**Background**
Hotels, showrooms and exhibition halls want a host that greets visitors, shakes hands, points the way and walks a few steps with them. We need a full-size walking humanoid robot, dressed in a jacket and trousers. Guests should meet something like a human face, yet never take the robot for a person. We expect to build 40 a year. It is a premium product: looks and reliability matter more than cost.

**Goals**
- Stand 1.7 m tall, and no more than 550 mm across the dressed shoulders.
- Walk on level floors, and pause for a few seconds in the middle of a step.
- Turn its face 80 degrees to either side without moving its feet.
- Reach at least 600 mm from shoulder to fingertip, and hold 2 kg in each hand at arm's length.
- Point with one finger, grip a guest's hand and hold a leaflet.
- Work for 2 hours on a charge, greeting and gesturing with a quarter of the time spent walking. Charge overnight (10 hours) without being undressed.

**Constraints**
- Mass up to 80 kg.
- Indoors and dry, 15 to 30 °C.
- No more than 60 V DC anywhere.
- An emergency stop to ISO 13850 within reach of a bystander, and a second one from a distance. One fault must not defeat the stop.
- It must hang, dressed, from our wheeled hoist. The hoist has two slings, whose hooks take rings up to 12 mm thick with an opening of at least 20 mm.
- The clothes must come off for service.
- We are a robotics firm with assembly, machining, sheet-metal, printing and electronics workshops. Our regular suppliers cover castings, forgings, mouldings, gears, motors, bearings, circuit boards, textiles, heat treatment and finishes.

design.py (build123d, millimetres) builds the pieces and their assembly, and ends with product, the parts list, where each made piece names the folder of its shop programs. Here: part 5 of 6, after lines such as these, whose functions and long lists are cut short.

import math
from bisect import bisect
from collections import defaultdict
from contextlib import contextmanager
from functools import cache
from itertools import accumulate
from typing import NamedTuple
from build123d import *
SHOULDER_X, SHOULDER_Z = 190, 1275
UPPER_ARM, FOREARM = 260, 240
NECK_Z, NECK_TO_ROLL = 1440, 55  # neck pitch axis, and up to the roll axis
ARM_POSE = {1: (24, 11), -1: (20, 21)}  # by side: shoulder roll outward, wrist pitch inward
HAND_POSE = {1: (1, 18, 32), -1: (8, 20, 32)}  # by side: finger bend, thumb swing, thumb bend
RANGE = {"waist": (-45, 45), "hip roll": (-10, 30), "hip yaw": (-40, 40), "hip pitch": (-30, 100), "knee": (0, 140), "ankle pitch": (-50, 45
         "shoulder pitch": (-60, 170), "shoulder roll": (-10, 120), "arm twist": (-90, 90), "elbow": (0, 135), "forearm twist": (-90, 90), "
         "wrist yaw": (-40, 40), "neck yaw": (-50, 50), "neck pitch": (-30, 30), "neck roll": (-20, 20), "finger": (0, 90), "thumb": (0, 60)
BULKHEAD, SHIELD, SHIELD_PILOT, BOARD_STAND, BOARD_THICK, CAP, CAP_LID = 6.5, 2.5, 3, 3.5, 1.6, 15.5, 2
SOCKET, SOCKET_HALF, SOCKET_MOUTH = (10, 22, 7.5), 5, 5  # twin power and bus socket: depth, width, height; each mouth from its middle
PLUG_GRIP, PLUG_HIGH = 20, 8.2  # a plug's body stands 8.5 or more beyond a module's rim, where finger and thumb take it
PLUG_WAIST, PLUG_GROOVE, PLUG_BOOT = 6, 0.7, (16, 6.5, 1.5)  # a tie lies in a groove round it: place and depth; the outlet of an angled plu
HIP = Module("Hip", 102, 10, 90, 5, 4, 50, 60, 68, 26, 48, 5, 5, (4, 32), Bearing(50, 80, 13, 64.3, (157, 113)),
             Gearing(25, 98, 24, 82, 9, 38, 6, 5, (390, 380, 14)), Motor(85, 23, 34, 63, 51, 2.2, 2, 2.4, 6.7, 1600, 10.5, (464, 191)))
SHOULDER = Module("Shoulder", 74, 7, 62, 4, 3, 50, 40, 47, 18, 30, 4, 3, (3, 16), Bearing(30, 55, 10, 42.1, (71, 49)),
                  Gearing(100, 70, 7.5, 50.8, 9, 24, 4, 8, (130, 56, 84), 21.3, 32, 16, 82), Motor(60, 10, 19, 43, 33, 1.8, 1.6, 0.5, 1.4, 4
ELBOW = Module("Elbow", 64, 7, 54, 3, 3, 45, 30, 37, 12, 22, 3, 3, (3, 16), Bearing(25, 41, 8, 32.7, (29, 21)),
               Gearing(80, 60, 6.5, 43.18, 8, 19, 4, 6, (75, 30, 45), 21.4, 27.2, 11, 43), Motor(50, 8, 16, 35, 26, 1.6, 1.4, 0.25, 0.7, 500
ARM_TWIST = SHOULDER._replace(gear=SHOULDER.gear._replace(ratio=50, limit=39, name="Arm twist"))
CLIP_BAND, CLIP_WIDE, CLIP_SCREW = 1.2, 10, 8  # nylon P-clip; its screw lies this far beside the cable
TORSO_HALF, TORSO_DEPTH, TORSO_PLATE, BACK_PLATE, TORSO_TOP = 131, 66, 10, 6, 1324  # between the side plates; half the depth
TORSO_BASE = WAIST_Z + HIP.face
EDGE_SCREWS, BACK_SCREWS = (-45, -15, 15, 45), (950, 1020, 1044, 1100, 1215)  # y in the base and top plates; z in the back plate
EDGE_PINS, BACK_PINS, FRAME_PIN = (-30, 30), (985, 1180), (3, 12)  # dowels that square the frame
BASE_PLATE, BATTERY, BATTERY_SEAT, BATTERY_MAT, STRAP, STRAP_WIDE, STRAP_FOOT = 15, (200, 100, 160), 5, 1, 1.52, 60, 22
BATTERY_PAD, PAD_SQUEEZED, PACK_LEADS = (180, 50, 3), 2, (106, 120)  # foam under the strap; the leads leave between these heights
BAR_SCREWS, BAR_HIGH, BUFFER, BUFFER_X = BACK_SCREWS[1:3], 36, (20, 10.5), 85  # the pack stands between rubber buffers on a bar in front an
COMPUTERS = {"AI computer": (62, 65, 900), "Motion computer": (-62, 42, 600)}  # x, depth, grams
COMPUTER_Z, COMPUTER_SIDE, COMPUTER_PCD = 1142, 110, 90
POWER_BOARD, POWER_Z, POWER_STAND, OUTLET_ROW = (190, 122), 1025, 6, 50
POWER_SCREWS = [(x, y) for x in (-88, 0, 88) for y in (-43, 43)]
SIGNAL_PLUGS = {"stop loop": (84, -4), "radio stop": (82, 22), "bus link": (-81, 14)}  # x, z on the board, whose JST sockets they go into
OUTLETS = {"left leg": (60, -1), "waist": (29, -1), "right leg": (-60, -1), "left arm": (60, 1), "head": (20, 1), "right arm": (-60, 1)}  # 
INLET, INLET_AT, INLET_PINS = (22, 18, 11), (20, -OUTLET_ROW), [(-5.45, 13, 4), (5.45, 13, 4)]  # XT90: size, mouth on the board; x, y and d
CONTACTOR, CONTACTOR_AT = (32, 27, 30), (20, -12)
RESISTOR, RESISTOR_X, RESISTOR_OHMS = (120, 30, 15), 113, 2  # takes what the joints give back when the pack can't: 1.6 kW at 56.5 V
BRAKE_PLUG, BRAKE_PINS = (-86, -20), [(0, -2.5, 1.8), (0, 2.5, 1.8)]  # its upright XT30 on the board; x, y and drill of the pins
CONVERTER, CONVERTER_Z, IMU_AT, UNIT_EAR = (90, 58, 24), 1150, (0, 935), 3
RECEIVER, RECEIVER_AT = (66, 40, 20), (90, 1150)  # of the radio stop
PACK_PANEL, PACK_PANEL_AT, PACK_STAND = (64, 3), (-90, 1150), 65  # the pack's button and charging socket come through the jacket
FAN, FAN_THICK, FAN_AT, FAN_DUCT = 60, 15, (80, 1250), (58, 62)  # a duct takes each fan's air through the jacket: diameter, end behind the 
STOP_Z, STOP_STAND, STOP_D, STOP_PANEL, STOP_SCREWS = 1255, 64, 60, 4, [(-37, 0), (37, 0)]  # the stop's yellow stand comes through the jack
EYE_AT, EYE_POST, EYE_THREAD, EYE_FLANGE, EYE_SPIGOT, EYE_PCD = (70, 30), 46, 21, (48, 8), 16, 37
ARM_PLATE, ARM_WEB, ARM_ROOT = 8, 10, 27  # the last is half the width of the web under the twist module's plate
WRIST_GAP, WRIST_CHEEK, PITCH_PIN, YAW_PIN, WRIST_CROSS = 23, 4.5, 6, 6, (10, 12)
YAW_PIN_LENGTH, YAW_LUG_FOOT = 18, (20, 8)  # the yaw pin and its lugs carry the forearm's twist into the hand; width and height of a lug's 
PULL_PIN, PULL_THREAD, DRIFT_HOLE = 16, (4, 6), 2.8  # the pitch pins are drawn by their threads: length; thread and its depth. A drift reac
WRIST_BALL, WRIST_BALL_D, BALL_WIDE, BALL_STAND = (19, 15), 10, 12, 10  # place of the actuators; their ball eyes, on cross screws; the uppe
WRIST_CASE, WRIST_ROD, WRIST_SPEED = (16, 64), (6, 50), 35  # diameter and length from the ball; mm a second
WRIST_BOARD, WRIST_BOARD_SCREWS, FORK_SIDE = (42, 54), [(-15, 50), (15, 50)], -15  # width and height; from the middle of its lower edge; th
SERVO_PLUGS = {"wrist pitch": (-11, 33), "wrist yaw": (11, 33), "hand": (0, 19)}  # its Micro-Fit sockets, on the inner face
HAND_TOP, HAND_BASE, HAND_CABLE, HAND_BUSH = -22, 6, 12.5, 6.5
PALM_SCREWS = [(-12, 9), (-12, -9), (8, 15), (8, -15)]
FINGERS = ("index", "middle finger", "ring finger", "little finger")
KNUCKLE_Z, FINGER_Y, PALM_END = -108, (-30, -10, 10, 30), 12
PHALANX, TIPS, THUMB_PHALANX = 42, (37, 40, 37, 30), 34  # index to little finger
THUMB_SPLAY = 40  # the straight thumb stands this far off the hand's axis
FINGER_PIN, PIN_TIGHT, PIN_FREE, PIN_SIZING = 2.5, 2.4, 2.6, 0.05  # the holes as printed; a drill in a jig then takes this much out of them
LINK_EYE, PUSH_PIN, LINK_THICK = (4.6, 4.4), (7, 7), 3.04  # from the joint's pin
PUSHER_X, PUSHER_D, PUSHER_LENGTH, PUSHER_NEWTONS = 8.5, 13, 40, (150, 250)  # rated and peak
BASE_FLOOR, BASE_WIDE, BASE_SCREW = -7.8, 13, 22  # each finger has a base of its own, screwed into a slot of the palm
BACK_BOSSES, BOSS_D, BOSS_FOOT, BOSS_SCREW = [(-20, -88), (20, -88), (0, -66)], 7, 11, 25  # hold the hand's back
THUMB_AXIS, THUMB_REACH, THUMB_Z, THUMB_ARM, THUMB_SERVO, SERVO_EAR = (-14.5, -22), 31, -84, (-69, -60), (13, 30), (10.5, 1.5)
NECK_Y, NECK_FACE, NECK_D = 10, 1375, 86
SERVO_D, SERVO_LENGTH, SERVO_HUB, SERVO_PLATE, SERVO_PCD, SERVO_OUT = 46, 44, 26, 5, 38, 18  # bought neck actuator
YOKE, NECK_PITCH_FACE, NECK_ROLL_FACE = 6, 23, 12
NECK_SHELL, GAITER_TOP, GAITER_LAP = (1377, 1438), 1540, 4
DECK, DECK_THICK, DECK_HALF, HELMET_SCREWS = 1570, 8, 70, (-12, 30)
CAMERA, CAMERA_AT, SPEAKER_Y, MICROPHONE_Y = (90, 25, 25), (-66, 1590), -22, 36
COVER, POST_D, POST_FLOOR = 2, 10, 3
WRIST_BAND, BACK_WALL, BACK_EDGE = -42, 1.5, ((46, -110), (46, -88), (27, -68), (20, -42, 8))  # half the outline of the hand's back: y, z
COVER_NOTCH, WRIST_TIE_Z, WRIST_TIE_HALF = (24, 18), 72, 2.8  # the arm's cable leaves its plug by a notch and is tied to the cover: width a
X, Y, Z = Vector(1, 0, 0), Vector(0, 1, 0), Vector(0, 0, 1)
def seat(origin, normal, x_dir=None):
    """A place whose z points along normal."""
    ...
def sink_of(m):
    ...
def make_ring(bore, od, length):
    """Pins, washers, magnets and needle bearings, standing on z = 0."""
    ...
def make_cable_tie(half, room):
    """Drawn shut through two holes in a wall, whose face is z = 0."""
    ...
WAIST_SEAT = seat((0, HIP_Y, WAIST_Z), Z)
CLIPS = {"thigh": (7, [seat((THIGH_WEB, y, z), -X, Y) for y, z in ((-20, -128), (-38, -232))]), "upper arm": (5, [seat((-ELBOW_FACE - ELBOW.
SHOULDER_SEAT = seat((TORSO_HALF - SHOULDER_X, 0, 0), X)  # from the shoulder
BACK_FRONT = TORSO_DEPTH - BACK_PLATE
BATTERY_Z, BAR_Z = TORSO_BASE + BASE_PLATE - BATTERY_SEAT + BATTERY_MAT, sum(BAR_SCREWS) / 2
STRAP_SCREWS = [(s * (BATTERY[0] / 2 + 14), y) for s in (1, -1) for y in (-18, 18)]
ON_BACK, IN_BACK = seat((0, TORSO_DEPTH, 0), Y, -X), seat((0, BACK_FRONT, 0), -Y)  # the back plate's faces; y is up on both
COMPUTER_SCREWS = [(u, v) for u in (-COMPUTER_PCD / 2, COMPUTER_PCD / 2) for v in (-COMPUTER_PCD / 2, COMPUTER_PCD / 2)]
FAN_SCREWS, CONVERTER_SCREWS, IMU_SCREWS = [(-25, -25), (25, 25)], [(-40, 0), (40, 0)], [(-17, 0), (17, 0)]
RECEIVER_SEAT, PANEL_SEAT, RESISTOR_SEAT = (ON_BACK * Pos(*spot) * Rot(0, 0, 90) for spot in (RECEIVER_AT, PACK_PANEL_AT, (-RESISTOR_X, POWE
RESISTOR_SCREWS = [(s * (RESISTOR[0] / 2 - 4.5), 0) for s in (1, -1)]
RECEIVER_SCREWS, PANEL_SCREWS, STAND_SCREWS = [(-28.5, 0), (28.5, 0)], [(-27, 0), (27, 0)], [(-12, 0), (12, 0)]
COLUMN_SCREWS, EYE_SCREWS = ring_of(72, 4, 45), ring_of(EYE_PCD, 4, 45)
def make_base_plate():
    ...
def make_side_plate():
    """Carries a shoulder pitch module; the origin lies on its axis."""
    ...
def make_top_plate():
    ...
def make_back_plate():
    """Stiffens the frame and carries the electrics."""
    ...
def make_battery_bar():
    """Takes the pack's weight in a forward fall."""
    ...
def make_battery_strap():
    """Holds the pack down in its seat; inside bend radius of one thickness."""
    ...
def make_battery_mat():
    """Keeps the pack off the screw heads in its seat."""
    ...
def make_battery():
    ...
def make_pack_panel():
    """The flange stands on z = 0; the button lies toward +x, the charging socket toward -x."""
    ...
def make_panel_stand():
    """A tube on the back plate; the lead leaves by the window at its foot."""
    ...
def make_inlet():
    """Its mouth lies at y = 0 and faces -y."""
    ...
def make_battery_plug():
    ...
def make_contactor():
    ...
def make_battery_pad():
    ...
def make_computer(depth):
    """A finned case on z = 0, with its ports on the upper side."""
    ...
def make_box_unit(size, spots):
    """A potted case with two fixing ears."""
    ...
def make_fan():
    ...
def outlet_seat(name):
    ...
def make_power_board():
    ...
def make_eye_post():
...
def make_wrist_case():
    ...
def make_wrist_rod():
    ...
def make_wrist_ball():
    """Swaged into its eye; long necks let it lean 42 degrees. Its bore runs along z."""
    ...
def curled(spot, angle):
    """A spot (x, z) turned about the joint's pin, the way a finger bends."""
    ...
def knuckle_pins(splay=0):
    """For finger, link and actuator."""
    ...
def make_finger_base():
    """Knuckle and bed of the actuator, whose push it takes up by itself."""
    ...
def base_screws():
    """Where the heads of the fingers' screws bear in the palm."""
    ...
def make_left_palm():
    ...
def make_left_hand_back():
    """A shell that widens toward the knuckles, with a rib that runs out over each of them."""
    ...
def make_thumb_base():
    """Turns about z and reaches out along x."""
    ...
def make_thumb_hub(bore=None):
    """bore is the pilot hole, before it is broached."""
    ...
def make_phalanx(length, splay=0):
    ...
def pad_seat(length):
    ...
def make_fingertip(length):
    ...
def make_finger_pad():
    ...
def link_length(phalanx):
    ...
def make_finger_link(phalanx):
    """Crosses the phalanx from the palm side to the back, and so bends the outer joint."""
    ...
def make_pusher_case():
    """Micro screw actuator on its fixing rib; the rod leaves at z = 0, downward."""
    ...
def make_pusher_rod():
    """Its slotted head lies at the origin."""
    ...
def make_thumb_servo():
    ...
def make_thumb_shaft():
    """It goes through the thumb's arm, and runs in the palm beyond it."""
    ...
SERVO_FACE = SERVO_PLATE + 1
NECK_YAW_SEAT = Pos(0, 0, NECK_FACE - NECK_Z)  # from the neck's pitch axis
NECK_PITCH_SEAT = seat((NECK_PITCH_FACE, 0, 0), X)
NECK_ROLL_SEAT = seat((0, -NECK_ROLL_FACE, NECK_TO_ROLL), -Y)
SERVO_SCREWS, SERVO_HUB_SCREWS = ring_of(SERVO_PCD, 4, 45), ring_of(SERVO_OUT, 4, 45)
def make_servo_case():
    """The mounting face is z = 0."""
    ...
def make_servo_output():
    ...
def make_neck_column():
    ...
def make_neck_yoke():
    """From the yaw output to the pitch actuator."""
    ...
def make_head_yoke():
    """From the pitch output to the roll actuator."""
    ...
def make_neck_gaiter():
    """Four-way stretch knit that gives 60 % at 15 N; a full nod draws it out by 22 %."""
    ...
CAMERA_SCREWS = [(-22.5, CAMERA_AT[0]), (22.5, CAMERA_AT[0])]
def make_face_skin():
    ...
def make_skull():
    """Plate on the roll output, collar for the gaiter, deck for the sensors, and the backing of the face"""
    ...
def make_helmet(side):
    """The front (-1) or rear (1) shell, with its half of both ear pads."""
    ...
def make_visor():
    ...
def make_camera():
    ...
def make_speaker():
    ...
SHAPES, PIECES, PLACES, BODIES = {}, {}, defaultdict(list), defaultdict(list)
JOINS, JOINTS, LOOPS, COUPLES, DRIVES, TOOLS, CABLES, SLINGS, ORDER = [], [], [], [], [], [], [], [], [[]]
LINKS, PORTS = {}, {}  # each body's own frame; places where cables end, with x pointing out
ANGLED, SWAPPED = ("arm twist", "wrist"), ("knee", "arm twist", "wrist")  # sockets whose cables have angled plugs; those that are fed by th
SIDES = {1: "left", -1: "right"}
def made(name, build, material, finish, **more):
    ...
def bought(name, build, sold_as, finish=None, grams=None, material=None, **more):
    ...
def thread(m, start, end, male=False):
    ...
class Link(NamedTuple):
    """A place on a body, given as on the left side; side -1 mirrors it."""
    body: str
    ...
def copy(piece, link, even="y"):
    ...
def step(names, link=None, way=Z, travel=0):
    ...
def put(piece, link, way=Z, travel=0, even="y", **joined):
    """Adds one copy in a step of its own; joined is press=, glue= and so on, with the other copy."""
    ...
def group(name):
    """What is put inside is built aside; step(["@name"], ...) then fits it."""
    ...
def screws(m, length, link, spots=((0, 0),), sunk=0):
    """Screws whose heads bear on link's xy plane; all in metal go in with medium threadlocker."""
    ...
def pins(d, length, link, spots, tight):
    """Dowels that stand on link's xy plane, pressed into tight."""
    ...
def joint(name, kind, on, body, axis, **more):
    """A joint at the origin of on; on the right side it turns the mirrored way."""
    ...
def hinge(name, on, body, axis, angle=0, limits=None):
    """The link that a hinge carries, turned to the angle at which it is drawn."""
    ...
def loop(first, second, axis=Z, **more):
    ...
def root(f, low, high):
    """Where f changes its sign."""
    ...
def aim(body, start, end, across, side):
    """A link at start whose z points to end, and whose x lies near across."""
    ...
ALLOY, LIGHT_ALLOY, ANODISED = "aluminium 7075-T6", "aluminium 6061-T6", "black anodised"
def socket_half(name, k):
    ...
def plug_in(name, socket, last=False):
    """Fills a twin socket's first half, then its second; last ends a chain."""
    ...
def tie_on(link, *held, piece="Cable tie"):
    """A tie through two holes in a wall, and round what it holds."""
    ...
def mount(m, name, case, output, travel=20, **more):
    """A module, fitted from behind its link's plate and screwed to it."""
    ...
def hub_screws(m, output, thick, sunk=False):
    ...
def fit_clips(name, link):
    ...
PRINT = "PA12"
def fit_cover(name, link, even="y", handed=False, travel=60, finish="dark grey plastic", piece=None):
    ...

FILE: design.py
# ================================================================ torso
def list_torso():
    for name, build in (("Base plate", make_base_plate), ("Side plate", make_side_plate), ("Top plate", make_top_plate), ("Back plate", make_back_plate), ("Battery bar", make_battery_bar),
                        ("Eye post", make_eye_post)):
        made(name, build, LIGHT_ALLOY, ANODISED)
    made("Battery strap", make_battery_strap, "aluminium 5052-H32", "aluminium")
    made("Battery mat", make_battery_mat, "rubber", "black rubber")
    made("Power board", make_power_board, "FR4", "green")
    made("Upper back cover", make_upper_back_cover, PRINT, "dark grey plastic")
    made("Panel stand", make_panel_stand, PRINT, "dark grey plastic")
    made("Stop stand", make_stop_stand, PRINT, "yellow plastic")
    bought("Battery", make_battery, "lithium-ion battery pack 13S4P 48 V 19 Ah with protection board, thermistor, main lead fused at 60 A, second lead fused at 7.5 A and a lead for its panel", "blue plastic", 4700,
           "lithium cells in a plastic case")
    bought("Pack panel", make_pack_panel, "remote panel of the battery pack, with on and off button and charging socket, 54.6 V 5 A", "black plastic", 45, "PA6")
    bought("Buffer", lambda: make_ring(0, *BUFFER), "self-adhesive rubber buffer {} x {}".format(*BUFFER), "black rubber", 4, "rubber")
    bought("Battery socket", make_inlet, "keyed board socket XT90, right angle, 90 A", "yellow plastic", 9, "PA6 with brass contacts")
    bought("Battery plug", make_battery_plug, "keyed cable plug XT90, 90 A", "yellow plastic", 8, "PA6 with brass contacts")
    bought("Contactor", make_contactor, "board contactor 60 V DC 80 A with magnetic blow-out, 1 NO and an auxiliary NO, coil 48 V 2 W", "black plastic", 70, "PBT with copper contacts")
    bought("Stop receiver", lambda: make_box_unit(RECEIVER, RECEIVER_SCREWS), "radio emergency stop receiver, PL d, 2 safety contacts and a reset contact, 18 to 60 V 1.5 W, with its hand-held sender", "yellow plastic", 70,
           "potted plastic case")
    bought("Battery pad", make_battery_pad, "self-adhesive EPDM foam strip {} x {} x {}".format(*BATTERY_PAD), "black foam", 4, "foam")
    for name, (_, depth, grams) in COMPUTERS.items():
        bought(name, lambda depth=depth: make_computer(depth), f"fanless {name.lower()} with CAN and Ethernet, 12 V {60 if depth > 50 else 25} W", "dark grey paint", grams, "aluminium case",
               threads=[thread(3, (x, y, 0), (x, y, 8)) for x, y in COMPUTER_SCREWS])
    bought("Converter", lambda: make_box_unit(CONVERTER, CONVERTER_SCREWS), "DC converter 48 V to 12 V 240 W", "aluminium", 260, "potted aluminium case")
    bought("Braking resistor", lambda: make_box_unit(RESISTOR, RESISTOR_SCREWS), f"aluminium-housed braking resistor {RESISTOR_OHMS} ohm, 50 W on a plate, 1.5 kJ in a pulse, with thermal fuse and leads",
           "aluminium", 95, "aluminium case")
    bought("Inertial unit", lambda: make_box_unit((44, 30, 16), IMU_SCREWS), "inertial measurement unit, USB, 5 V", "orange paint", 30, "aluminium case")
    bought("Fan", make_fan, "axial fan 60 x 60 x 15, 12 V 2 W, 28 m3/h", "black plastic", 35, "PBT")
    sold = "emergency stop button 22 mm, 40 mm head, twist release, 2 NC"
    bought("Stop button body", make_emergency_stop_body, sold, "black plastic", 14, "pa6", threads=[{**thread(8, (0, 0, -13), (0, 0, -0.5), True), "d": 22, "pitch": 1.5}])
    bought("Stop button head", make_emergency_stop_head, sold, "red plastic", 14, "pa6")
    bought("Stop button nut", make_emergency_stop_nut, sold, "grey plastic", 4, "pa6", threads=[{**thread(8, (0, 0, -8.1), (0, 0, -2)), "d": 22, "pitch": 1.5}])
    bought("Stop button contacts", make_emergency_stop_contacts, sold, "grey plastic", 28, "pa6")
    bought("Board spacer", lambda: make_ring(3.2, 6, POWER_STAND), "spacer sleeve 3.2 x 6 x 6", "white plastic", 0.2, "PA6")
    bought("Eye bolt", make_eye_bolt_bolt, "eye bolt DIN580 M10, 230 kg, steel C15E, zinc-plated", "zinc steel", 93, "forged steel C15E", threads=[thread(EYE_BOLT_D, (0, 0, -EYE_BOLT_L), (0, 0, 0), True)])


def fit_buffers(torso, plate, way):
    for s in (1, -1):
        put("Buffer", torso * seat((s * BUFFER_X, -way * BACK_FRONT, BAR_Z), way * Y), Z, 10, glue=plate)


def fit_electrics(torso):
    back = torso * ON_BACK
    with group("electrics") as built:
        fit_buffers(torso, put("Back plate", torso), -1)
        for name, (x, _, _) in COMPUTERS.items():
            put(name, torso * IN_BACK * Pos(x, COMPUTER_Z), Z, 10)
            screws(3, 8, back * Pos(-x, COMPUTER_Z, -sink_of(3)), COMPUTER_SCREWS)
        for name, centre, spots in (("Converter", (0, CONVERTER_Z), CONVERTER_SCREWS), ("Inertial unit", IMU_AT, IMU_SCREWS)):
            put(name, back * Pos(*centre), Z, 10)
            screws(3, 8, back * Pos(*centre, UNIT_EAR), spots)
        for name, place, spots in (("Stop receiver", RECEIVER_SEAT, RECEIVER_SCREWS), ("Braking resistor", RESISTOR_SEAT, RESISTOR_SCREWS)):
            put(name, torso * place, Z, 10)
            screws(3, 8, torso * place * Pos(0, 0, UNIT_EAR), spots)
        stand, top = put("Panel stand", torso * PANEL_SEAT, Z, 10), torso * PANEL_SEAT * Pos(0, 0, PACK_STAND)
        screws(3, 8, torso * PANEL_SEAT * Pos(0, 0, UNIT_EAR), STAND_SCREWS, PACK_STAND)
        for spot in PANEL_SCREWS:
            put("Insert", top * Pos(*spot), Z, 6, press=stand)
        put("Pack panel", top, Z, 30)
        screws(3, 8, top * Pos(0, 0, PACK_PANEL[1]), PANEL_SCREWS)
        for s in (1, -1):
            put("Fan", back * Pos(s * FAN_AT[0], FAN_AT[1]), Z, 10)
            screws(4, 20, back * Pos(s * FAN_AT[0], FAN_AT[1], FAN_THICK), FAN_SCREWS)
        stop = back * Pos(0, STOP_Z, STOP_STAND)
        joint("stop button", "slide", stop, "stop button", -Z, range=[0, EMERGENCY_STOP_TRAVEL])
        with group("stop") as button:
            put("Stop stand", back * Pos(0, STOP_Z))
            step([copy("Stop button body", stop), copy("Stop button head", stop._replace(body="stop button"))], stop, Z, 20)
            put("Stop button nut", stop * Pos(0, 0, EMERGENCY_STOP_PANEL - STOP_PANEL), -Z, 15)
            put("Stop button contacts", stop, -Z, 10)
        step([button], stop, Z, 40)
        screws(3, 8, back * Pos(0, STOP_Z, UNIT_EAR), STOP_SCREWS)
        step([copy("Board spacer", back * Pos(x, POWER_Z + y)) for x, y in POWER_SCREWS], back, Z, 10)
        on_board = back * Pos(0, POWER_Z, POWER_STAND)
        with group("power board") as populated:
            board = put("Power board", on_board)
            for name in OUTLETS:
                PORTS[name + " outlet"] = on_board * outlet_seat(name)
                plugs = plug_in(name + " outlet", put("Bus socket", PORTS[name + " outlet"], Z, 10, solder=board), last=True)
                tie_on(PORTS[name + " outlet"] * Pos(PLUG_WAIST, 0, 0), *plugs)
            put("Contactor", on_board * Pos(*CONTACTOR_AT, BOARD_THICK), Z, 10, solder=board)
            inlet = on_board * Pos(*INLET_AT, BOARD_THICK)
            put("Battery plug", inlet, -Y, 20, press=put("Battery socket", inlet, Z, 10, solder=board))
        step([populated], back, Z, 10)
        screws(3, 12, on_board * Pos(0, 0, BOARD_THICK), POWER_SCREWS)
    step([built], back, Z, 90)


def build_torso(torso):
    top, low_row, high_row = TORSO_BASE + BASE_PLATE, TORSO_BASE + TORSO_PLATE / 2, TORSO_TOP - TORSO_PLATE / 2
    base = put("Base plate", torso, Z, 10)
    hub_screws(HIP, torso * WAIST_SEAT, BASE_PLATE - BATTERY_SEAT, sunk=True)
    put("Battery mat", torso * Pos(0, 0, BATTERY_Z - BATTERY_MAT), Z, 10, glue=base)
    pack = put("Battery", torso * Pos(0, 0, BATTERY_Z), Z, 10)
    put("Battery pad", torso * Pos(0, 0, BATTERY_Z + BATTERY[2]), Z, 10, glue=pack)
    put("Battery strap", torso, Z, 170)
    screws(4, 10, torso * Pos(0, 0, top + STRAP), STRAP_SCREWS)
    shoulders, plates = {}, {}
    outside = lambda side: torso._replace(side=side) * seat((TORSO_HALF + SHOULDER.plate, 0, 0), X)
    for side, s in SIDES.items():
        at = torso._replace(side=side) * Pos(SHOULDER_X, 0, SHOULDER_Z)
        shoulders[side] = hinge(s + " shoulder pitch", at, s + " shoulder bracket", -X, 0, RANGE["shoulder pitch"])
        plates[side] = put("Side plate", at, X, 10)
        pins(*FRAME_PIN, outside(side) * Pos(0, 0, -FRAME_PIN[1]), [(y, low_row) for y in EDGE_PINS], plates[side])
        screws(4, 10, outside(side) * Pos(0, 0, -sink_of(4)), [(y, low_row) for y in EDGE_SCREWS])
        mount(SHOULDER, s + " shoulder pitch", at * SHOULDER_SEAT * Rot(0, 0, -60), shoulders[side] * SHOULDER_SEAT)
    fit_electrics(torso)
    with group("battery bar") as bar:
        fit_buffers(torso, put("Battery bar", torso), 1)
    step([bar], torso, -Y, 25)
    with group("shoulder beam") as beam:
        put("Top plate", torso)
        for s in (1, -1):
            post = torso * Pos(s * EYE_AT[0], EYE_AT[1], TORSO_TOP)
            put("Eye post", post, Z, 10)
            screws(6, 16, post * Pos(0, 0, EYE_FLANGE[1]), EYE_SCREWS)
            put("Eye bolt", post * Pos(0, 0, EYE_POST), Z, 20)  # its ring lies in the plane of the slings
    step([beam], torso, Z, 25)
    for side in SIDES:
        edge = TORSO_DEPTH - BACK_PLATE / 2
        pins(*FRAME_PIN, outside(side) * Pos(0, 0, -FRAME_PIN[1]), [(y, high_row) for y in EDGE_PINS] + [(edge, z) for z in BACK_PINS], plates[side])
        screws(4, 10, outside(side) * Pos(0, 0, -sink_of(4)), [(y, high_row) for y in EDGE_SCREWS])
        screws(3, 12, outside(side), [(edge, z) for z in BACK_SCREWS] + [(-edge, z) for z in BAR_SCREWS])
    return shoulders


# ================================================================ arms and hands
def list_arms():
    for name, build in (("Shoulder bracket", make_shoulder_bracket), ("Arm yoke", make_arm_yoke), ("Upper arm", make_upper_arm), ("Forearm", make_forearm), ("Wrist fork", make_wrist_fork),
                        ("Hand base", make_hand_base), ("Thumb hub", make_thumb_hub)):
        made(name, build, ALLOY, ANODISED)
    made("Wrist cross", make_wrist_cross, "phosphor bronze", "bronze")
    black, pale = "#1c1d20 plastic", "#e6d8c4 paint"
    made("Forearm cover", make_forearm_cover, PRINT, black)
    for name, build, finish in (("palm", make_left_palm, black), ("hand back", make_left_hand_back, pale)):
        made("Left " + name, build, PRINT, finish)
        made("Right " + name, lambda build=build: mirror(build(), Plane.XZ), PRINT, finish)
    made("Thumb base", make_thumb_base, PRINT, black)
    made("Finger base", make_finger_base, PRINT, black)
    made("Finger pad", make_finger_pad, "rubber", "black rubber")
    made("Wrist board", make_wrist_board, "FR4", "green")
    for name, length, splay in (("Finger", PHALANX, 0), ("Thumb", THUMB_PHALANX, THUMB_SPLAY)):
        made(name + " phalanx", lambda sizes=(length, splay): make_phalanx(*sizes), PRINT, black)
        made(name + " link", lambda length=length: make_finger_link(length), "stainless steel 304", "stainless steel")
    for length in sorted(set(TIPS)):
        made(f"Fingertip {length}", lambda length=length: make_fingertip(length), PRINT, black)
    sold = "micro servo screw actuator 16 mm with two ball eyes, bus servo, 12 V 2.5 A, 250 N, stroke 30"
    bought("Wrist actuator case", make_wrist_case, sold, ANODISED, 52, "aluminium")
    bought("Wrist actuator rod", make_wrist_rod, sold, "stainless steel", 12, "stainless steel")
    bought("Wrist actuator ball", make_wrist_ball, sold, "stainless steel", 3.5, "stainless steel")
    sold = f"micro servo screw actuator {PUSHER_D} mm, bus servo with two sockets, 12 V 0.8 A, {PUSHER_NEWTONS[1]} N, stroke 15"
    bought("Finger actuator case", make_pusher_case, sold, "blackened steel", 30, "stainless steel")
    bought("Finger actuator rod", make_pusher_rod, sold, "stainless steel", 2, "stainless steel")
    sold = "micro geared servo 13 mm, bus servo with two sockets, 12 V 0.5 A, 0.6 N m"
    bought("Thumb servo case", make_thumb_servo, sold, "stainless steel", 18, "stainless steel")
    bought("Thumb servo shaft", make_thumb_shaft, sold, "stainless steel", 1.5, "stainless steel")
    bought("Pull pin", make_pull_pin, f"hardened dowel pin with internal thread ISO8735 {PITCH_PIN}x{PULL_PIN}", "ground steel", 3, "bearing steel",
           threads=[thread(PULL_THREAD[0], (0, 0, PULL_PIN), (0, 0, PULL_PIN - PULL_THREAD[1]))])
    bought("Yaw pin", lambda: make_ring(0, YAW_PIN, YAW_PIN_LENGTH), f"hardened dowel pin ISO8734 {YAW_PIN}x{YAW_PIN_LENGTH}", "ground steel", 4, "bearing steel")
    bought("Wrist tie", lambda: make_cable_tie(WRIST_TIE_HALF, ARM_CABLE), "cable tie 2.5 x 100, nylon, 80 N", "black plastic", 0.2, "pa66", flexible=True)
    bought("Cable bush", lambda: make_ring(4.5, HAND_BUSH - 0.04, HAND_BASE), f"cable bush 4.5 x {HAND_BUSH} x {HAND_BASE}", "black plastic", 0.1, "PA6")
    bought("Insert", lambda: Part() + Pos(0, 0, -4) * make_ring(3, 4, 4), "INSERT M3x4")


def cross_pin(link, spot, length, tight):
    """A hardened pin, tight in one piece and free in the others."""
    piece = f"Finger pin {FINGER_PIN}x{length}"
    if piece not in PIECES:
        bought(piece, lambda: make_ring(0, FINGER_PIN, length), f"hardened dowel pin ISO8734 {FINGER_PIN}x{length}", "ground steel", round(0.04 * length, 1), "bearing steel")
    return put(piece, link * seat((spot[0], -length / 2, spot[1]), Y), Z, length + 10, press=tight)


def build_finger(name, base, bed, kind, length, tip_length, bend, splay=0):
    """Phalanx, tip, link and actuator, laid as one on the knuckle of bed, which lies at base, and pinned to it."""
    straight, push_pin = base * Rot(0, -splay, 0), curled(PUSH_PIN, splay)
    anchor = straight * Pos(-LINK_EYE[0], 0, LINK_EYE[1])
    first = hinge(name, straight, name + " phalanx", Y, bend, RANGE[kind.lower()])
    eye = lambda a: (first.frame * Pos(0, 0, -length) * Rot(0, a, 0) * Pos(LINK_EYE[0], 0, LINK_EYE[1])).position
    curl = root(lambda a: (eye(a) - anchor.frame.position).length - link_length(length), -20, 90)
    second = hinge(name + " tip", first * Pos(0, 0, -length), name + " tip", Y, curl)
    to_eye = (anchor.frame.inverse() * Pos(eye(curl))).position
    link = hinge(name + " link", anchor, name + " link", Y, math.degrees(math.atan2(-to_eye.Z, to_eye.X)))
    loop(link, second * Pos(LINK_EYE[0], 0, LINK_EYE[1]), Y)
    push = first * Pos(push_pin[0], 0, push_pin[1])
    head = (base * Pos(PUSHER_X, 0, (base.frame.inverse() * push.frame).position.Z))
    joint(name + " actuator", "slide", head, name + " actuator rod", -Z)
    rod = head._replace(body=name + " actuator rod")
    loop(rod, push, Y, type="slot", along=base.way(X))
    with group(name) as built:
        tip = put(f"Fingertip {tip_length}", second)
        put("Finger pad", second * pad_seat(tip_length), Z, 5, glue=tip)
        put(kind + " link", link * Pos(0, LINK_THICK / 2, 0) * Rot(90, 0, 0), -X, 10)
        cross_pin(second, LINK_EYE, 10, tip)
        bone = copy(kind + " phalanx", first)
        ORDER[-1].append({"put": [bone], "path": [[c * 0.5 * length for c in link.way(-X)], [c * (0.5 * length + 20) for c in first.way(Z)]]})
        cross_pin(first, (0, -length), 16, bone)
        actuator = [copy("Finger actuator case", base * Pos(PUSHER_X, 0, PALM_END)), copy("Finger actuator rod", rod)]
        step(actuator, base, Z, 15)
        cross_pin(first, push_pin, 16, bone)
    step([built], base, X, 30)
    for spot, pin_length in zip(knuckle_pins(splay), (16, 10, 12, 12)):
        cross_pin(base, spot, pin_length, bed)
    rated, peak = (round(0.9 * newtons * PUSH_PIN[0] / 1000, 2) for newtons in PUSHER_NEWTONS)  # 12 and 20 N at a finger's tip, 15 and 25 N at the thumb's
    DRIVES.append({"joint": name, "by": actuator, "rated": rated, "peak": peak, "speed": 100})


def build_hand(s, hand):
    bend, swing, thumb_bend = HAND_POSE[hand.side]
    with group(s + "hand") as built:
        palm = put(s.capitalize() + "palm", hand)
        ear = (THUMB_AXIS[0] + SERVO_EAR[0], THUMB_AXIS[1])
        for x, y in (*PALM_SCREWS, ear):
            put("Insert", hand * Pos(x, y, PALM_TOP), Z, 6, press=palm)
        for name, y, tip, screw in zip(FINGERS, FINGER_Y, TIPS, base_screws()):
            base = hand * Pos(0, y, KNUCKLE_Z)
            with group(s + "whole " + name) as whole:
                bed = put("Finger base", base)
                put("Insert", base * seat((BASE_FLOOR, 0, BASE_SCREW), -X), Z, 6, press=bed)
                build_finger(s + name, base, bed, "Finger", PHALANX, tip, bend)
            step([whole], base, -Z, 50)
            screws(3, 6, hand * screw, sunk=6)
        thumb = hinge(s + "thumb swing", hand * Pos(*THUMB_AXIS, 0) * Rot(0, 0, -90), s + "thumb base", -Z, swing, RANGE["thumb swing"])
        with group(s + "whole thumb") as whole:
            bed = put("Thumb base", thumb)
            put("Thumb hub", thumb, Z, 12, glue=bed)
            build_finger(s + "thumb", thumb * Pos(THUMB_REACH, 0, THUMB_Z), bed, "Thumb", THUMB_PHALANX, TIPS[3], thumb_bend, THUMB_SPLAY)
        step([whole], thumb, X, 30)
        low = Pos(0, 0, PALM_TOP - THUMB_SERVO[1])
        servo = [copy("Thumb servo case", hand * Pos(*THUMB_AXIS, 0) * low), copy("Thumb servo shaft", thumb * low)]
        step(servo, hand, Z, 50)
        screws(3, 6, hand * Pos(*ear, PALM_TOP + SERVO_EAR[1]))
        DRIVES.append({"joint": s + "thumb swing", "by": servo, "rated": 0.3, "peak": 0.6, "speed": 180})
        with group(s + "hand back") as lid:
            back = put(s.capitalize() + "hand back", hand)
            for y, z in BACK_BOSSES:
                put("Insert", hand * seat((BOSS_FOOT, y, z), -X), Z, 6, press=back)
        step([lid], hand, X, 20)
        screws(3, BOSS_SCREW, hand * seat((BOSS_FOOT + 4 - BOSS_SCREW, 0, 0), -X, -Y), BACK_BOSSES, 12)
        plate = put("Hand base", hand, Z, 10)
        put("Cable bush", hand * Pos(HAND_CABLE, 0, PALM_TOP), Z, 10, glue=plate)
        screws(3, 10, hand * Pos(0, 0, HAND_TOP), PALM_SCREWS)
    TOOLS.append({"on": palm, "at": hand.point((-30, 0, -95)), "payload_kg": 2})
    return built, plate


def build_wrist(s, fork, wrist, cross, hand):
    """Board, both actuators, cover, cross and hand; the fork is already on its module."""
    PORTS[s + "wrist"] = wrist * ON_FORK * wrist_socket()
    with group(s + "wrist electronics") as electronics:
        board = put("Wrist board", wrist * ON_FORK, even="x")
        plug_in(s + "wrist", put("Bus socket", PORTS[s + "wrist"], Z, 10, solder=board), last=True)
    step([electronics], wrist, -X, 10)
    screws(3, 6, wrist * ON_FORK * Pos(0, 0, BOARD_THICK), WRIST_BOARD_SCREWS)
    names, balls = (s + "wrist pitch", s + "wrist yaw"), []  # the stroke gives either axis its whole range; the controller keeps out of the corners of both
    for k, name in enumerate(names):
        way = Y * (1 - 2 * k)
        upper, lower = (link * seat(Vector(WRIST_BALL[0], 0, z) + way * WRIST_BALL[1], way) for link, z in ((wrist, UPPER_BALL), (hand, 0)))
        case = aim(name + " actuator", upper.frame.position, lower.frame.position, Vector(wrist._replace(side=1).way(X)), wrist.side)
        rod = aim(name + " rod", lower.frame.position, upper.frame.position, Vector(wrist._replace(side=1).way(X)), wrist.side)
        joint(case.body, "ball", upper, case.body, Y)
        joint(rod.body, "slide", case, rod.body, Z)
        loop(rod, lower, Y, type="ball")
        unit = [copy("Wrist actuator case", case), copy("Wrist actuator rod", rod), copy("Wrist actuator ball", upper), copy("Wrist actuator ball", lower)]
        step(unit, wrist, X, 20)
        screws(3, 20, upper * Pos(0, 0, BALL_WIDE / 2))
        balls.append(lower)
        PORTS[name] = case * Pos(0, 0, 40) * Rot(0, 0, 180) * Pos(WRIST_CASE[0] / 2, 0, 0)
        lever = 2 * WRIST_BALL[k] / 1000  # both actuators work on each axis
        DRIVES.append({"joint": name, "by": unit[:2], "rated": round(100 * lever, 1), "peak": round(250 * lever, 1), "speed": math.floor(math.degrees(WRIST_SPEED / WRIST_BALL[k])), "with": names[1 - k]})
    put("Forearm cover", wrist, -Z, 110)
    tie_on(wrist * wrist_tie(), piece="Wrist tie")
    for k in (1, -1):
        screws(3, 8, wrist * seat((0, k * (WRIST_GAP + WRIST_CHEEK + POST_FLOOR), COVER_SCREW_Z), k * Y))
    put("Wrist cross", cross, -Z, 20)
    for k in (1, -1):
        put("Pull pin", wrist * seat((0, k * (WRIST_GAP + WRIST_CHEEK - PULL_PIN), 0), k * Y), Z, PULL_PIN + 2, press=fork)
    built, plate = build_hand(s, hand)
    step([built], hand, -Z, 15)
    put("Yaw pin", hand * seat((YAW_PIN_LENGTH / 2, 0, 0), -X), Z, YAW_PIN_LENGTH + 2, press=plate)
    for ball in balls:
        screws(3, 20, ball * Pos(0, 0, BALL_WIDE / 2))

def build_arm(bracket):
    s, (roll, tilt) = SIDES[bracket.side] + " ", ARM_POSE[bracket.side]
    yoke = hinge(s + "shoulder roll", bracket, s + "arm yoke", -Y, roll, RANGE["shoulder roll"])
    upper = hinge(s + "arm twist", yoke, s + "upper arm", Z, 0, RANGE["arm twist"])
    elbow = upper * Pos(0, 0, -UPPER_ARM)
    fore = hinge(s + "elbow", elbow, s + "forearm", -X, 0, RANGE["elbow"])
    wrist = hinge(s + "forearm twist", fore * Pos(0, 0, -FOREARM), s + "wrist fork", Z, 0, RANGE["forearm twist"])
    cross = hinge(s + "wrist pitch", wrist, s + "wrist cross", Y, tilt, RANGE["wrist pitch"])
    hand = hinge(s + "wrist yaw", cross, s + "hand", -X, 0, RANGE["wrist yaw"])

    put("Shoulder bracket", bracket, X, 10, "z")
    hub_screws(SHOULDER, bracket * SHOULDER_SEAT, ARM_PLATE)
    mount(SHOULDER, s + "shoulder roll", bracket * ARM_ROLL_SEAT * Rot(0, 0, 180), yoke * ARM_ROLL_SEAT)
    with group(s + "arm") as arm:
        put("Upper arm", upper)
        fit_clips("upper arm", upper)
        twist_output = yoke * TWIST_SEAT * Rot(0, 0, 90)
        mount(ARM_TWIST, s + "arm twist", upper * TWIST_SEAT * Rot(0, 0, 90), twist_output)
        put("Arm yoke", yoke, Z, 10, "x")
        hub_screws(ARM_TWIST, twist_output, ARM_PLATE)
        with group(s + "lower arm") as lower:
            put("Forearm", fore)
            fore_output = wrist * Pos(0, 0, FOREARM) * FOREARM_SEAT
            mount(ELBOW, s + "forearm twist", fore * FOREARM_SEAT * Rot(0, 0, -60), fore_output)
            mount(ELBOW, s + "elbow", fore * ELBOW_SEAT * Rot(0, 0, 60), elbow * ELBOW_SEAT)
            fork = put("Wrist fork", wrist, -Z, 10)
            hub_screws(ELBOW, fore_output, ARM_PLATE)
            build_wrist(s, fork, wrist, cross, hand)
        step([lower], fore, X, 15)
        hub_screws(ELBOW, elbow * ELBOW_SEAT, ARM_WEB, sunk=True)
        fit_cover("upper arm cover", upper, "x", True)
    step([arm], yoke, -Y, 12)
    hub_screws(SHOULDER, yoke * ARM_ROLL_SEAT, ARM_PLATE, sunk=True)
    return upper, fore, hand


# ================================================================ neck and head
def list_head():
    for name, build in (("Neck column", make_neck_column), ("Neck yoke", make_neck_yoke), ("Head yoke", make_head_yoke)):
        made(name, build, LIGHT_ALLOY, ANODISED)
    made("Skull", make_skull, PRINT, "dark grey plastic")
    made("Front helmet shell", lambda: make_helmet(-1), PRINT, "#232a38 gloss paint")
    made("Rear helmet shell", lambda: make_helmet(1), PRINT, "#232a38 gloss paint")
    made("Visor", make_visor, "PC", "#121826 gloss plastic")
    made("Face skin", make_face_skin, "silicone", "#d9ab94 rubber")
    made("Neck gaiter", make_neck_gaiter, "fabric", "black cloth")
    sold = "servo actuator 46 x 44 with planetary gearing, driver and encoder, 48 V, 5.5 N m"
    bought("Neck actuator case", make_servo_case, sold, ANODISED, 165, "aluminium", threads=[thread(3, (x, y, 0), (x, y, -8)) for x, y in SERVO_SCREWS])
    bought("Neck actuator output", make_servo_output, sold, "steel", 26, "aluminium", threads=[thread(3, (x, y, SERVO_FACE), (x, y, SERVO_FACE - 8)) for x, y in SERVO_HUB_SCREWS])
    bought("Depth camera", make_camera, "stereo depth camera 90 x 25 x 25, USB, 5 V", "aluminium", 72, "aluminium case", threads=[thread(3, (x, 0, 0), (x, 0, 6)) for x, _ in CAMERA_SCREWS])
    bought("Speaker", make_speaker, "boxed micro speaker 36 mm, 8 ohm, 1 W", "zinc steel", 9, "steel")
    bought("Microphone array", lambda: make_ring(0, 44, 6), "four-microphone array with speaker amplifier, USB, 5 V", "black plastic", 14, "plastic case")


def servo(name, case, output):
    unit = [copy("Neck actuator case", case), copy("Neck actuator output", output)]
    step(unit, case, -Z, 50)
    screws(3, 8, case * Pos(0, 0, SERVO_PLATE - sink_of(3)), SERVO_SCREWS)
    DRIVES.append({"joint": name, "by": unit, "rated": 1.6, "peak": 5.5, "speed": 600})
    PORTS[name] = case * seat((0, 0, -SERVO_LENGTH), X, -Z)


def build_head(torso):
    centre = torso * Pos(0, NECK_Y, NECK_Z)
    neck = hinge("neck yaw", centre, "neck", Z, 0, RANGE["neck yaw"])
    nod = hinge("neck pitch", neck, "head yoke", X, 0, RANGE["neck pitch"])
    head = Link(hinge("neck roll", nod * Pos(0, 0, NECK_TO_ROLL), "head", Y, 0, RANGE["neck roll"]).body, Pos())
    hub = Pos(0, 0, SERVO_FACE + YOKE)
    with group("neck base") as built:
        put("Neck column", centre * NECK_YAW_SEAT)
        servo("neck yaw", centre * NECK_YAW_SEAT, neck * NECK_YAW_SEAT)
    step([built], torso, Z, 10)
    screws(4, 12, torso * Pos(0, NECK_Y, TORSO_TOP + 5), COLUMN_SCREWS)
    put("Neck yoke", neck, Z, 10)
    screws(3, 12, neck * NECK_YAW_SEAT * hub, SERVO_HUB_SCREWS)
    servo("neck pitch", neck * NECK_PITCH_SEAT, nod * NECK_PITCH_SEAT)
    put("Head yoke", nod, X, 10)
    screws(3, 12, nod * NECK_PITCH_SEAT * hub, SERVO_HUB_SCREWS)
    roll = head * Pos(0, NECK_Y, NECK_Z) * NECK_ROLL_SEAT
    servo("neck roll", nod * NECK_ROLL_SEAT, roll)
    shells = [fit_cover("Neck shell", neck * Pos(0, 0, -NECK_Z) * Rot(0, 0, turn), travel=45, finish="#5c5e66 plastic") for turn in (0, 180)]
    top = DECK + DECK_THICK
    with group("skull") as built:
        skull = put("Skull", head)
        for s in (1, -1):
            for y in HELMET_SCREWS:
                put("Insert", head * seat((s * DECK_HALF, y, DECK + DECK_THICK / 2), s * X), Z, 6, press=skull)
        put("Depth camera", head * Pos(0, *CAMERA_AT), Z, 10)
        screws(3, 10, head * seat((0, 0, DECK + 14), -Z), [(x, -y) for x, y in CAMERA_SCREWS], 40)
        put("Speaker", head * Pos(0, SPEAKER_Y - 16, top - 3), Z, 10, glue=skull)
        put("Microphone array", head * Pos(-16, MICROPHONE_Y, top), Z, 10, glue=skull)
    step([built], head, -Y, 15)
    screws(3, 12, roll * hub, SERVO_HUB_SCREWS)
    gaiter = copy("Neck gaiter", neck * Pos(0, 0, NECK_SHELL[1] - GAITER_LAP - NECK_Z))
    ORDER[-1].append({"put": [gaiter], "in_place": "wound"})  # wrapped round the neck and closed at its seam; its ends hold by glued hook tape
    JOINS.extend([gaiter, other, "glue"] for other in (*shells, skull))
    SLINGS.append([gaiter, neck.body, head.body])
    put("Face skin", head, -Y, 70, snap=skull)
    for name, side in (("Rear", 1), ("Front", -1)):
        shell = put(name + " helmet shell", head, Y * side, 120)
        for s in (1, -1):
            screws(3, 8, head * seat((s * (DECK_HALF + POST_FLOOR), HELMET_SCREWS[side > 0], DECK + DECK_THICK / 2), s * X))
    put("Visor", head, -Y, 80, glue=shell)
    return neck, nod, head


# ================================================================ cables
# By name: diameter, and the points on its way in the frames of the links that carry it; a single number is one of the link's clips. Those of the limbs are given for the left side.
# Every bus plug is tied to its module or to the power board. A cable is clipped along thigh and upper arm, tied to the forearm cover, and hangs in a loop over each joint:
# a leg's first cable is 262 long and needs 226 with the waist turned 45 degrees; the others have about a tenth to spare, or more, at the ends of their joints' ranges.
LEG_CABLE, ARM_CABLE, NECK_CABLE, SERVO_LEAD = 6.5, 4.5, 4, 1.2  # thin-wall ETFE cores of 2.5, 1 and 0.5 mm2 with a CAN pair; single leads of 0.35 mm2
INTO_PALM = ("hand", 12.5, 0, 6), ("hand", 12.5, 0, -18), ("hand", 12.5, 0, -30), ("hand", 12.5, 0.5, -41), ("hand", 12, 8, -45.5), ("hand", 11.5, 24, -47)
ROUTES = {
    "hip roll": (LEG_CABLE, ("torso", 51, 78, 924), ("torso", 41, 78, 892), ("pelvis", 27, 77, 857), ("pelvis", 13, 85, 820), ("pelvis", 8, 117, 802), ("pelvis", 12, 146, 811),
        ("pelvis", 28, 160, 824)),
    "hip yaw": (LEG_CABLE, ("pelvis", 17, 142, 806), ("pelvis", 22, 105, 787), ("pelvis", 39, 72, 782), ("pelvis", 51, 40, 784), ("hip yoke", -54, 18, -37), ("hip yoke", -56, -17, -31),
        ("hip yoke", -59, -53, -16), ("hip yoke", -47, -72, 17)),
    "hip pitch": (LEG_CABLE, ("hip yoke", -42, -62, 23), ("hip yoke", -35, -68, -19), ("hip yoke", -27, -84, -50), ("hip yoke", -43, -93, -70), ("hip bracket", -67, -81, 42)),
    "knee": (LEG_CABLE, ("hip bracket", -65.5, -92.5, 31.5), ("hip bracket", -46.5, -106.5, 1.5), ("hip bracket", -29.5, -93.5, -25.5), ("thigh", -15, -60, -50), ("thigh", 2.5, -30, -48),
        ("thigh", 29, -4, -67), ("thigh", 0), ("thigh", 1), ("thigh", 12.5, -19, -265.5), ("thigh", -14.5, 12.5, -265.5), ("thigh", -36.5, 48.5, -269.5), ("thigh", -37, 70, -299),
        ("thigh", -37, 91.5, -333), ("thigh", -38, 79, -355.5)),
    "ankle pitch": (LEG_CABLE, ("shank", -64, 37, -85), ("shank", -63, 19, -112), ("shank", -64, -14, -107), ("shank", -67, -36, -81), ("shank", -70, -49, -51), ("shank", -67, -63, -20),
        ("shank", -41, -76, -5), ("shank", -12, -77, -23)),
    "ankle roll": (LEG_CABLE, ("shank", -3, -66, -33), ("shank", -24, -50, -29), ("shank", -41, -41, -52), ("shank", -46, -48, -88), ("shank", -45, -63, -122)),
    "shoulder pitch": (ARM_CABLE, ("torso", 61, 79, 1122), ("torso", 54, 83, 1149), ("torso", 46, 84, 1175), ("torso", 32, 75, 1194), ("torso", 20, 59, 1204), ("torso", 22, 41, 1210),
        ("torso", 34, 28, 1217)),
    "shoulder roll": (ARM_CABLE, ("torso", 54, 13, 1201), ("torso", 55, -26, 1218), ("torso", 51, -49, 1255), ("torso", 86, -50, 1274), ("torso", 115, -34, 1253), ("shoulder bracket", -62, -11, -49),
        ("shoulder bracket", -46, 14, -71), ("shoulder bracket", -20, 39, -75)),
    "arm twist": (ARM_CABLE, ("upper arm", -20, 48, -67), ("upper arm", -14, 48, -93), ("upper arm", 12, 51, -104), ("upper arm", 31, 56, -82), ("upper arm", 16, 60, -55),
        ("upper arm", -14, 56, -59), ("upper arm", -30, 45, -83), ("upper arm", -35, 32, -110), ("upper arm", -38, 20, -139), ("upper arm", -38, 18, -171), ("upper arm", -19, 33, -184)),
    "elbow": (ARM_CABLE, ("upper arm", 0, 39, -176), ("upper arm", -17, 27, -182), ("upper arm", -37, 14, -187), ("upper arm", 0), ("upper arm", -36, 28, -234), ("upper arm", -29, 44, -274),
        ("forearm", 3, 61, -8), ("forearm", 17, 62, 24), ("forearm", 36, 53, 34)),
    "forearm twist": (ARM_CABLE, ("forearm", 36, 56, 20), ("forearm", 18, 63, 4), ("forearm", 18, 61, -19), ("forearm", 21, 52, -37)),
    "wrist": (ARM_CABLE, ("forearm", 32.5, 47, -54), ("forearm", 30, 45, -77), ("forearm", 14, 37, -84.5), ("forearm", -19, 35.5, -64.5), ("forearm", -35.5, 40.5, -71.5), ("forearm", -37.5, 44, -91),
        ("forearm", -12, 46.5, -118.5), ("forearm", -16, 39.5, -138), ("wrist fork", -35, 15, 90.5), ("wrist fork", "tie"), ("wrist fork", -41, 5, 47), ("wrist fork", -36, 5, 38.5)),
    "wrist pitch": (SERVO_LEAD, ("wrist fork", 3, 13, 76), ("wrist fork", 1, 15, 58)),
    "wrist yaw": (SERVO_LEAD, ("wrist fork", 3, -13, 76), ("wrist fork", 1, -15, 58)),
    "little finger": (SERVO_LEAD, ("wrist fork", 10, 0, 68), ("wrist fork", 18, 0, 56), ("wrist fork", 2, 0, 34), *INTO_PALM),  # its spare length lies between the wrist actuators
    "right little finger": (SERVO_LEAD, ("wrist fork", 4, 0, 58), ("wrist fork", -4, 0, 34), ("wrist fork", -28, 0, 27), ("wrist fork", -52, 0, 22), ("wrist fork", -60, 0, 14), ("wrist fork", -51, 0, 7),
        ("wrist fork", -24, 0, 12), ("wrist fork", 0, 0, 17), *INTO_PALM),  # the spare length of this hand's 12 V leads stands out under the cuff
    "ring finger": (SERVO_LEAD, ("hand", 5.5, 20, -49)),
    "middle finger": (SERVO_LEAD, ("hand", 11.5, 0, -49.5)),
    "index": (SERVO_LEAD, ("hand", 5.5, -20, -50.5)),
    "thumb swing": (SERVO_LEAD, ("hand", 10, -26, -48), ("hand", 3, -22, -47)),
    "thumb": (SERVO_LEAD, ("hand", -20, -27, -19), ("thumb base", 22, 6, -15), ("thumb base", 37, 1, -21)),
    "battery": (9, ("torso", -73, 55, 1001), ("torso", -87, 55, 966), ("torso", -67, 58, 935), ("torso", -35, 71, 936)),
    "pack panel": (4, ("torso", 30, 62, 1042), ("torso", 33, 69, 1063), ("torso", 41, 69, 1082), ("torso", 60, 71, 1098), ("torso", 84, 72, 1117), ("torso", 91, 84, 1140)),
    "waist": (ARM_CABLE, ("torso", 21, 79, 925), ("torso", 13, 80, 893), ("pelvis", 4, 83, 858), ("pelvis", -1, 95, 823), ("pelvis", -3, 107, 786), ("pelvis", 2, 83, 768)),
    "converter": (4, ("torso", -30, 62, 1044), ("torso", -29, 69, 1064), ("torso", -26, 69, 1084), ("torso", -22, 74, 1102)),
    "braking resistor": (2.4, ("torso", 90, 104, 984), ("torso", 98, 92, 961)),
    "radio stop": (3.5, ("torso", -80, 94, 1075), ("torso", -78, 80, 1102)),
    "AI computer": (4, ("torso", 7, 76, 1195), ("torso", 8, 70, 1209), ("torso", 16, 57, 1217), ("torso", 24, 47, 1211)),
    "motion computer": (4, ("torso", -5, 75, 1194), ("torso", -6, 68, 1211), ("torso", -16, 57, 1218), ("torso", -25, 47, 1210)),
    "network": (4, ("torso", 0, 44, 1223)),
    "bus link": (4, ("torso", -43, 43, 1221), ("torso", -12, 75, 1199), ("torso", 29, 94, 1176), ("torso", 41, 110, 1127), ("torso", 58, 103, 1076)),
    "inertial unit": (3, ("torso", -56, 43, 1216), ("torso", -27, 52, 1213), ("torso", -10, 74, 1206), ("torso", -9, 93, 1184), ("torso", -13, 99, 1155), ("torso", -14, 98, 1124),
        ("torso", -12, 95, 1094), ("torso", -7, 91, 1066), ("torso", -2, 86, 1038), ("torso", 0, 82, 1009), ("torso", 0, 79, 979)),
    "stop loop": (4, ("torso", -70, 98, 1061), ("torso", -58, 93, 1120), ("torso", -50, 94, 1180), ("torso", -14, 93, 1208)),
    "neck yaw": (NECK_CABLE, ("torso", 24, 85, 1112), ("torso", 21, 103, 1132), ("torso", 17, 101, 1171), ("torso", 14, 78, 1205), ("torso", 15, 53, 1233), ("torso", 16, 39, 1265),
        ("torso", 10, 28, 1297)),
    "neck pitch": (NECK_CABLE, ("torso", -13, 36, 1301), ("torso", -15, 68, 1332), ("torso", -30, 23, 1365), ("neck", -38, 5, -49)),
    "neck roll": (NECK_CABLE, ("neck", -35, 8, -3), ("neck", -31, 26, 4), ("head yoke", -14, 34, 10), ("head yoke", -1, 35, 26)),
    "camera": (3, ("torso", 68, 45, 1242), ("torso", 60, 50, 1280), ("torso", 42, 63, 1315), ("torso", 10, 53, 1332), ("neck", 13, 47, -34), ("neck", 37, 30, -3), ("head", -7, 72, 1463),
        ("head", 9, 65, 1511), ("head", 10, 72, 1552), ("head", 10, 69, 1586), ("head", 20, 33, 1600), ("head", 20, -11, 1600)),
    "microphones": (3, ("torso", 98, 44, 1224), ("torso", 99, 44, 1247), ("torso", 89, 51, 1264), ("torso", 74, 53, 1280), ("torso", 59, 53, 1296), ("torso", 45, 59, 1311), ("torso", 41, 60, 1332),
        ("torso", 36, 54, 1345), ("neck", 36, 44, -53), ("neck", 41, 50, -40), ("neck", 40, 49, -18), ("neck", 33, 42, -1), ("neck", 34, 32, 20), ("head yoke", 32, 45, 44), ("head yoke", 28, 41, 67),
        ("head", 33, 51, 1530), ("head", 27, 51, 1551), ("head", 18, 44, 1563), ("head", 9, 38, 1586)),
    "speaker": (1.2, ("head", -10, -9, 1587)),
    "left fan": (1.2, ("torso", 34, 76.5, 1210.5)),
    "right fan": (1.2, ("torso", -34, 76.5, 1210.5)),
}
# Single leads that run side by side: plus, minus and, to a servo, the signal. The other cables are sheathed.
LEADS = dict.fromkeys(("speaker", "left fan", "right fan", "braking resistor"), ("red", "black")) | dict.fromkeys((*FINGERS, "thumb", "thumb swing", "wrist pitch", "wrist yaw"), ("red", "black", "white"))
LEADS["little finger"] = ("black",) * 3  # these are in view


# A cable's end is a list of places, from its plug outward.
def mouth(name, k=1):
    """The plug in one half of a twin socket."""
    boot = Pos(PLUG_BOOT[0], 0, PLUG_HIGH + 0.1 - SOCKET[2] / 2 + PLUG_BOOT[2]) * Rot(0, -90, 0)
    return [socket_half(name, k) * (boot if name.partition(" ")[2] in ANGLED else Pos(PLUG_GRIP, 0, 0))]


def outward(link, origin, way):
    return [link * Plane(origin, way, Z if abs(Vector(way).Z) < 0.9 else Y).location]


def limb_leads(s, side):
    """Both ends of each cable in one arm and one leg."""
    outlet = lambda name: [link._replace(side=side) for link in mouth(f"left {name} outlet")]
    ends = {}
    for limb, chain in (("leg", ("hip roll", "hip yaw", "hip pitch", "knee", "ankle pitch", "ankle roll")), ("arm", ("shoulder pitch", "shoulder roll", "arm twist", "elbow", "forearm twist"))):
        for before, name in zip((None, *chain), chain):
            ends[name] = mouth(s + before, -1) if before else outlet(limb), mouth(s + name)
    hand, thumb, board = LINKS[s + "hand"], LINKS[s + "thumb base"], LINKS[s + "wrist fork"] * ON_FORK
    plug = lambda name: outward(board, (*SERVO_PLUGS[name], -10), -Z)
    ends["wrist"] = mouth(s + "forearm twist", -1), mouth(s + "wrist")
    for name in ("wrist pitch", "wrist yaw"):
        ends[name] = plug(name), [PORTS[s + name]]
    before, rear = plug("hand"), PALM_END + PUSHER_LENGTH
    for k, (name, y) in enumerate(zip(FINGERS[::-1], FINGER_Y[::-1])):  # from servo to servo
        inlet, onward = (outward(hand, (PUSHER_X + 3 * j * (-1) ** k, y, KNUCKLE_Z + rear), Z) for j in (1, -1))
        ends[name], before = (before, inlet), onward
    ends["thumb swing"] = before, outward(hand, (THUMB_AXIS[0] + THUMB_SERVO[0] / 2, THUMB_AXIS[1], WRIST_BAND - 5), X)
    ends["thumb"] = outward(hand, (THUMB_AXIS[0] - 2, THUMB_AXIS[1], PALM_TOP + SERVO_EAR[1]), Z), outward(thumb, (THUMB_REACH + PUSHER_X, 0, THUMB_Z + rear), Z)
    return ends


def body_leads(torso, head):
    back = torso * ON_BACK
    port = lambda name, k: outward(torso * IN_BACK, (COMPUTERS[name + " computer"][0] - 36 + 24 * k, COMPUTER_Z + COMPUTER_SIDE / 2 - 4, 16), Y)
    converter = lambda x, edge: outward(back, (x, CONVERTER_Z + edge * CONVERTER[1] / 2, 12), Y * edge)
    plug = lambda name: outward(back, (SIGNAL_PLUGS[name][0], POWER_Z + SIGNAL_PLUGS[name][1], POWER_STAND + BOARD_THICK + 2), (0, 2, 1))
    servo_port = lambda name, k: [PORTS[name] * Pos(0, 8 * k, 0)]
    top = DECK + DECK_THICK
    pack = lambda x, z, way: outward(torso, (x, BATTERY[1] / 2 + 4.8, BATTERY_Z + z), way)
    inlet = outward(back, (INLET_AT[0], POWER_Z + INLET_AT[1] - 8, POWER_STAND + BOARD_THICK + INLET[2] / 2), -Y)
    ends = {"battery": (pack(-40, sum(PACK_LEADS) / 2, -X), inlet), "pack panel": (pack(30, PACK_LEADS[1], Z), outward(torso * PANEL_SEAT, (0, 0, PACK_STAND - 24), -Z)),
            "waist": (mouth("waist outlet"), mouth("waist")), "radio stop": (plug("radio stop"), outward(torso * RECEIVER_SEAT, (9 - RECEIVER[0] / 2, 12, 12), -X)),
            "braking resistor": (outward(back, (BRAKE_PLUG[0], POWER_Z + BRAKE_PLUG[1], POWER_STAND + BOARD_THICK + 16), Z), outward(torso * RESISTOR_SEAT, (9 - RESISTOR[0] / 2, -8, 10), -X)),
            "converter": (pack(-30, PACK_LEADS[1], Z), converter(20, -1)), "AI computer": (converter(-8, 1), port("AI", 0)), "motion computer": (converter(8, 1), port("Motion", 3)),
            "network": (port("AI", 1), port("Motion", 2)), "bus link": (port("Motion", 0), plug("bus link")),
            "inertial unit": (port("Motion", 1), outward(back, (IMU_AT[0], IMU_AT[1] + 15, 9), Y)),
            "stop loop": (plug("stop loop"), outward(back, (5, STOP_Z - 15, STOP_STAND + 8 - EMERGENCY_STOP_DEEP), -Y)),
            "neck yaw": (mouth("head outlet"), servo_port("neck yaw", 1)), "neck pitch": (servo_port("neck yaw", -1), servo_port("neck pitch", 1)),
            "neck roll": (servo_port("neck pitch", -1), [PORTS["neck roll"] * Pos(2.5, -8, 0) * Rot(0, 0, -90)]),  # an angled plug
            "camera": (port("AI", 2), outward(head, (20, CAMERA_AT[0] + CAMERA[1] / 2, CAMERA_AT[1] + 12), Y)),
            "microphones": (port("AI", 3), outward(head, (-6, MICROPHONE_Y, top + 6), (1, 0, 1))),
            "speaker": (outward(head, (-16, MICROPHONE_Y - 22, top + 3), -Y), outward(head, (0, SPEAKER_Y - 8, top + 2), (0, 3, 1)))}
    for s, name in ((1, "right fan"), (-1, "left fan")):
        ends[name] = converter(26 * s, 1), outward(back, (s * (FAN_AT[0] - FAN / 2), FAN_AT[1] - 15, 8), -s * X)
    return ends


def holder(body, s, side):
    return LINKS[s + body] if s + body in LINKS else LINKS[body]._replace(side=side)


def on_way(link, body, spot):
    """A point of a route, or the middle of a clip or of the wrist's tie."""
    if len(spot) == 3:
        return link * Pos(*spot)
    if spot == ["tie"]:
        return link * wrist_tie() * Pos(0, 0, ARM_CABLE / 2) * Rot(0, 0, 90)
    d, places = CLIPS[body]
    return link * places[spot[0]] * Pos(0, 0, d / 2 + CLIP_BAND)
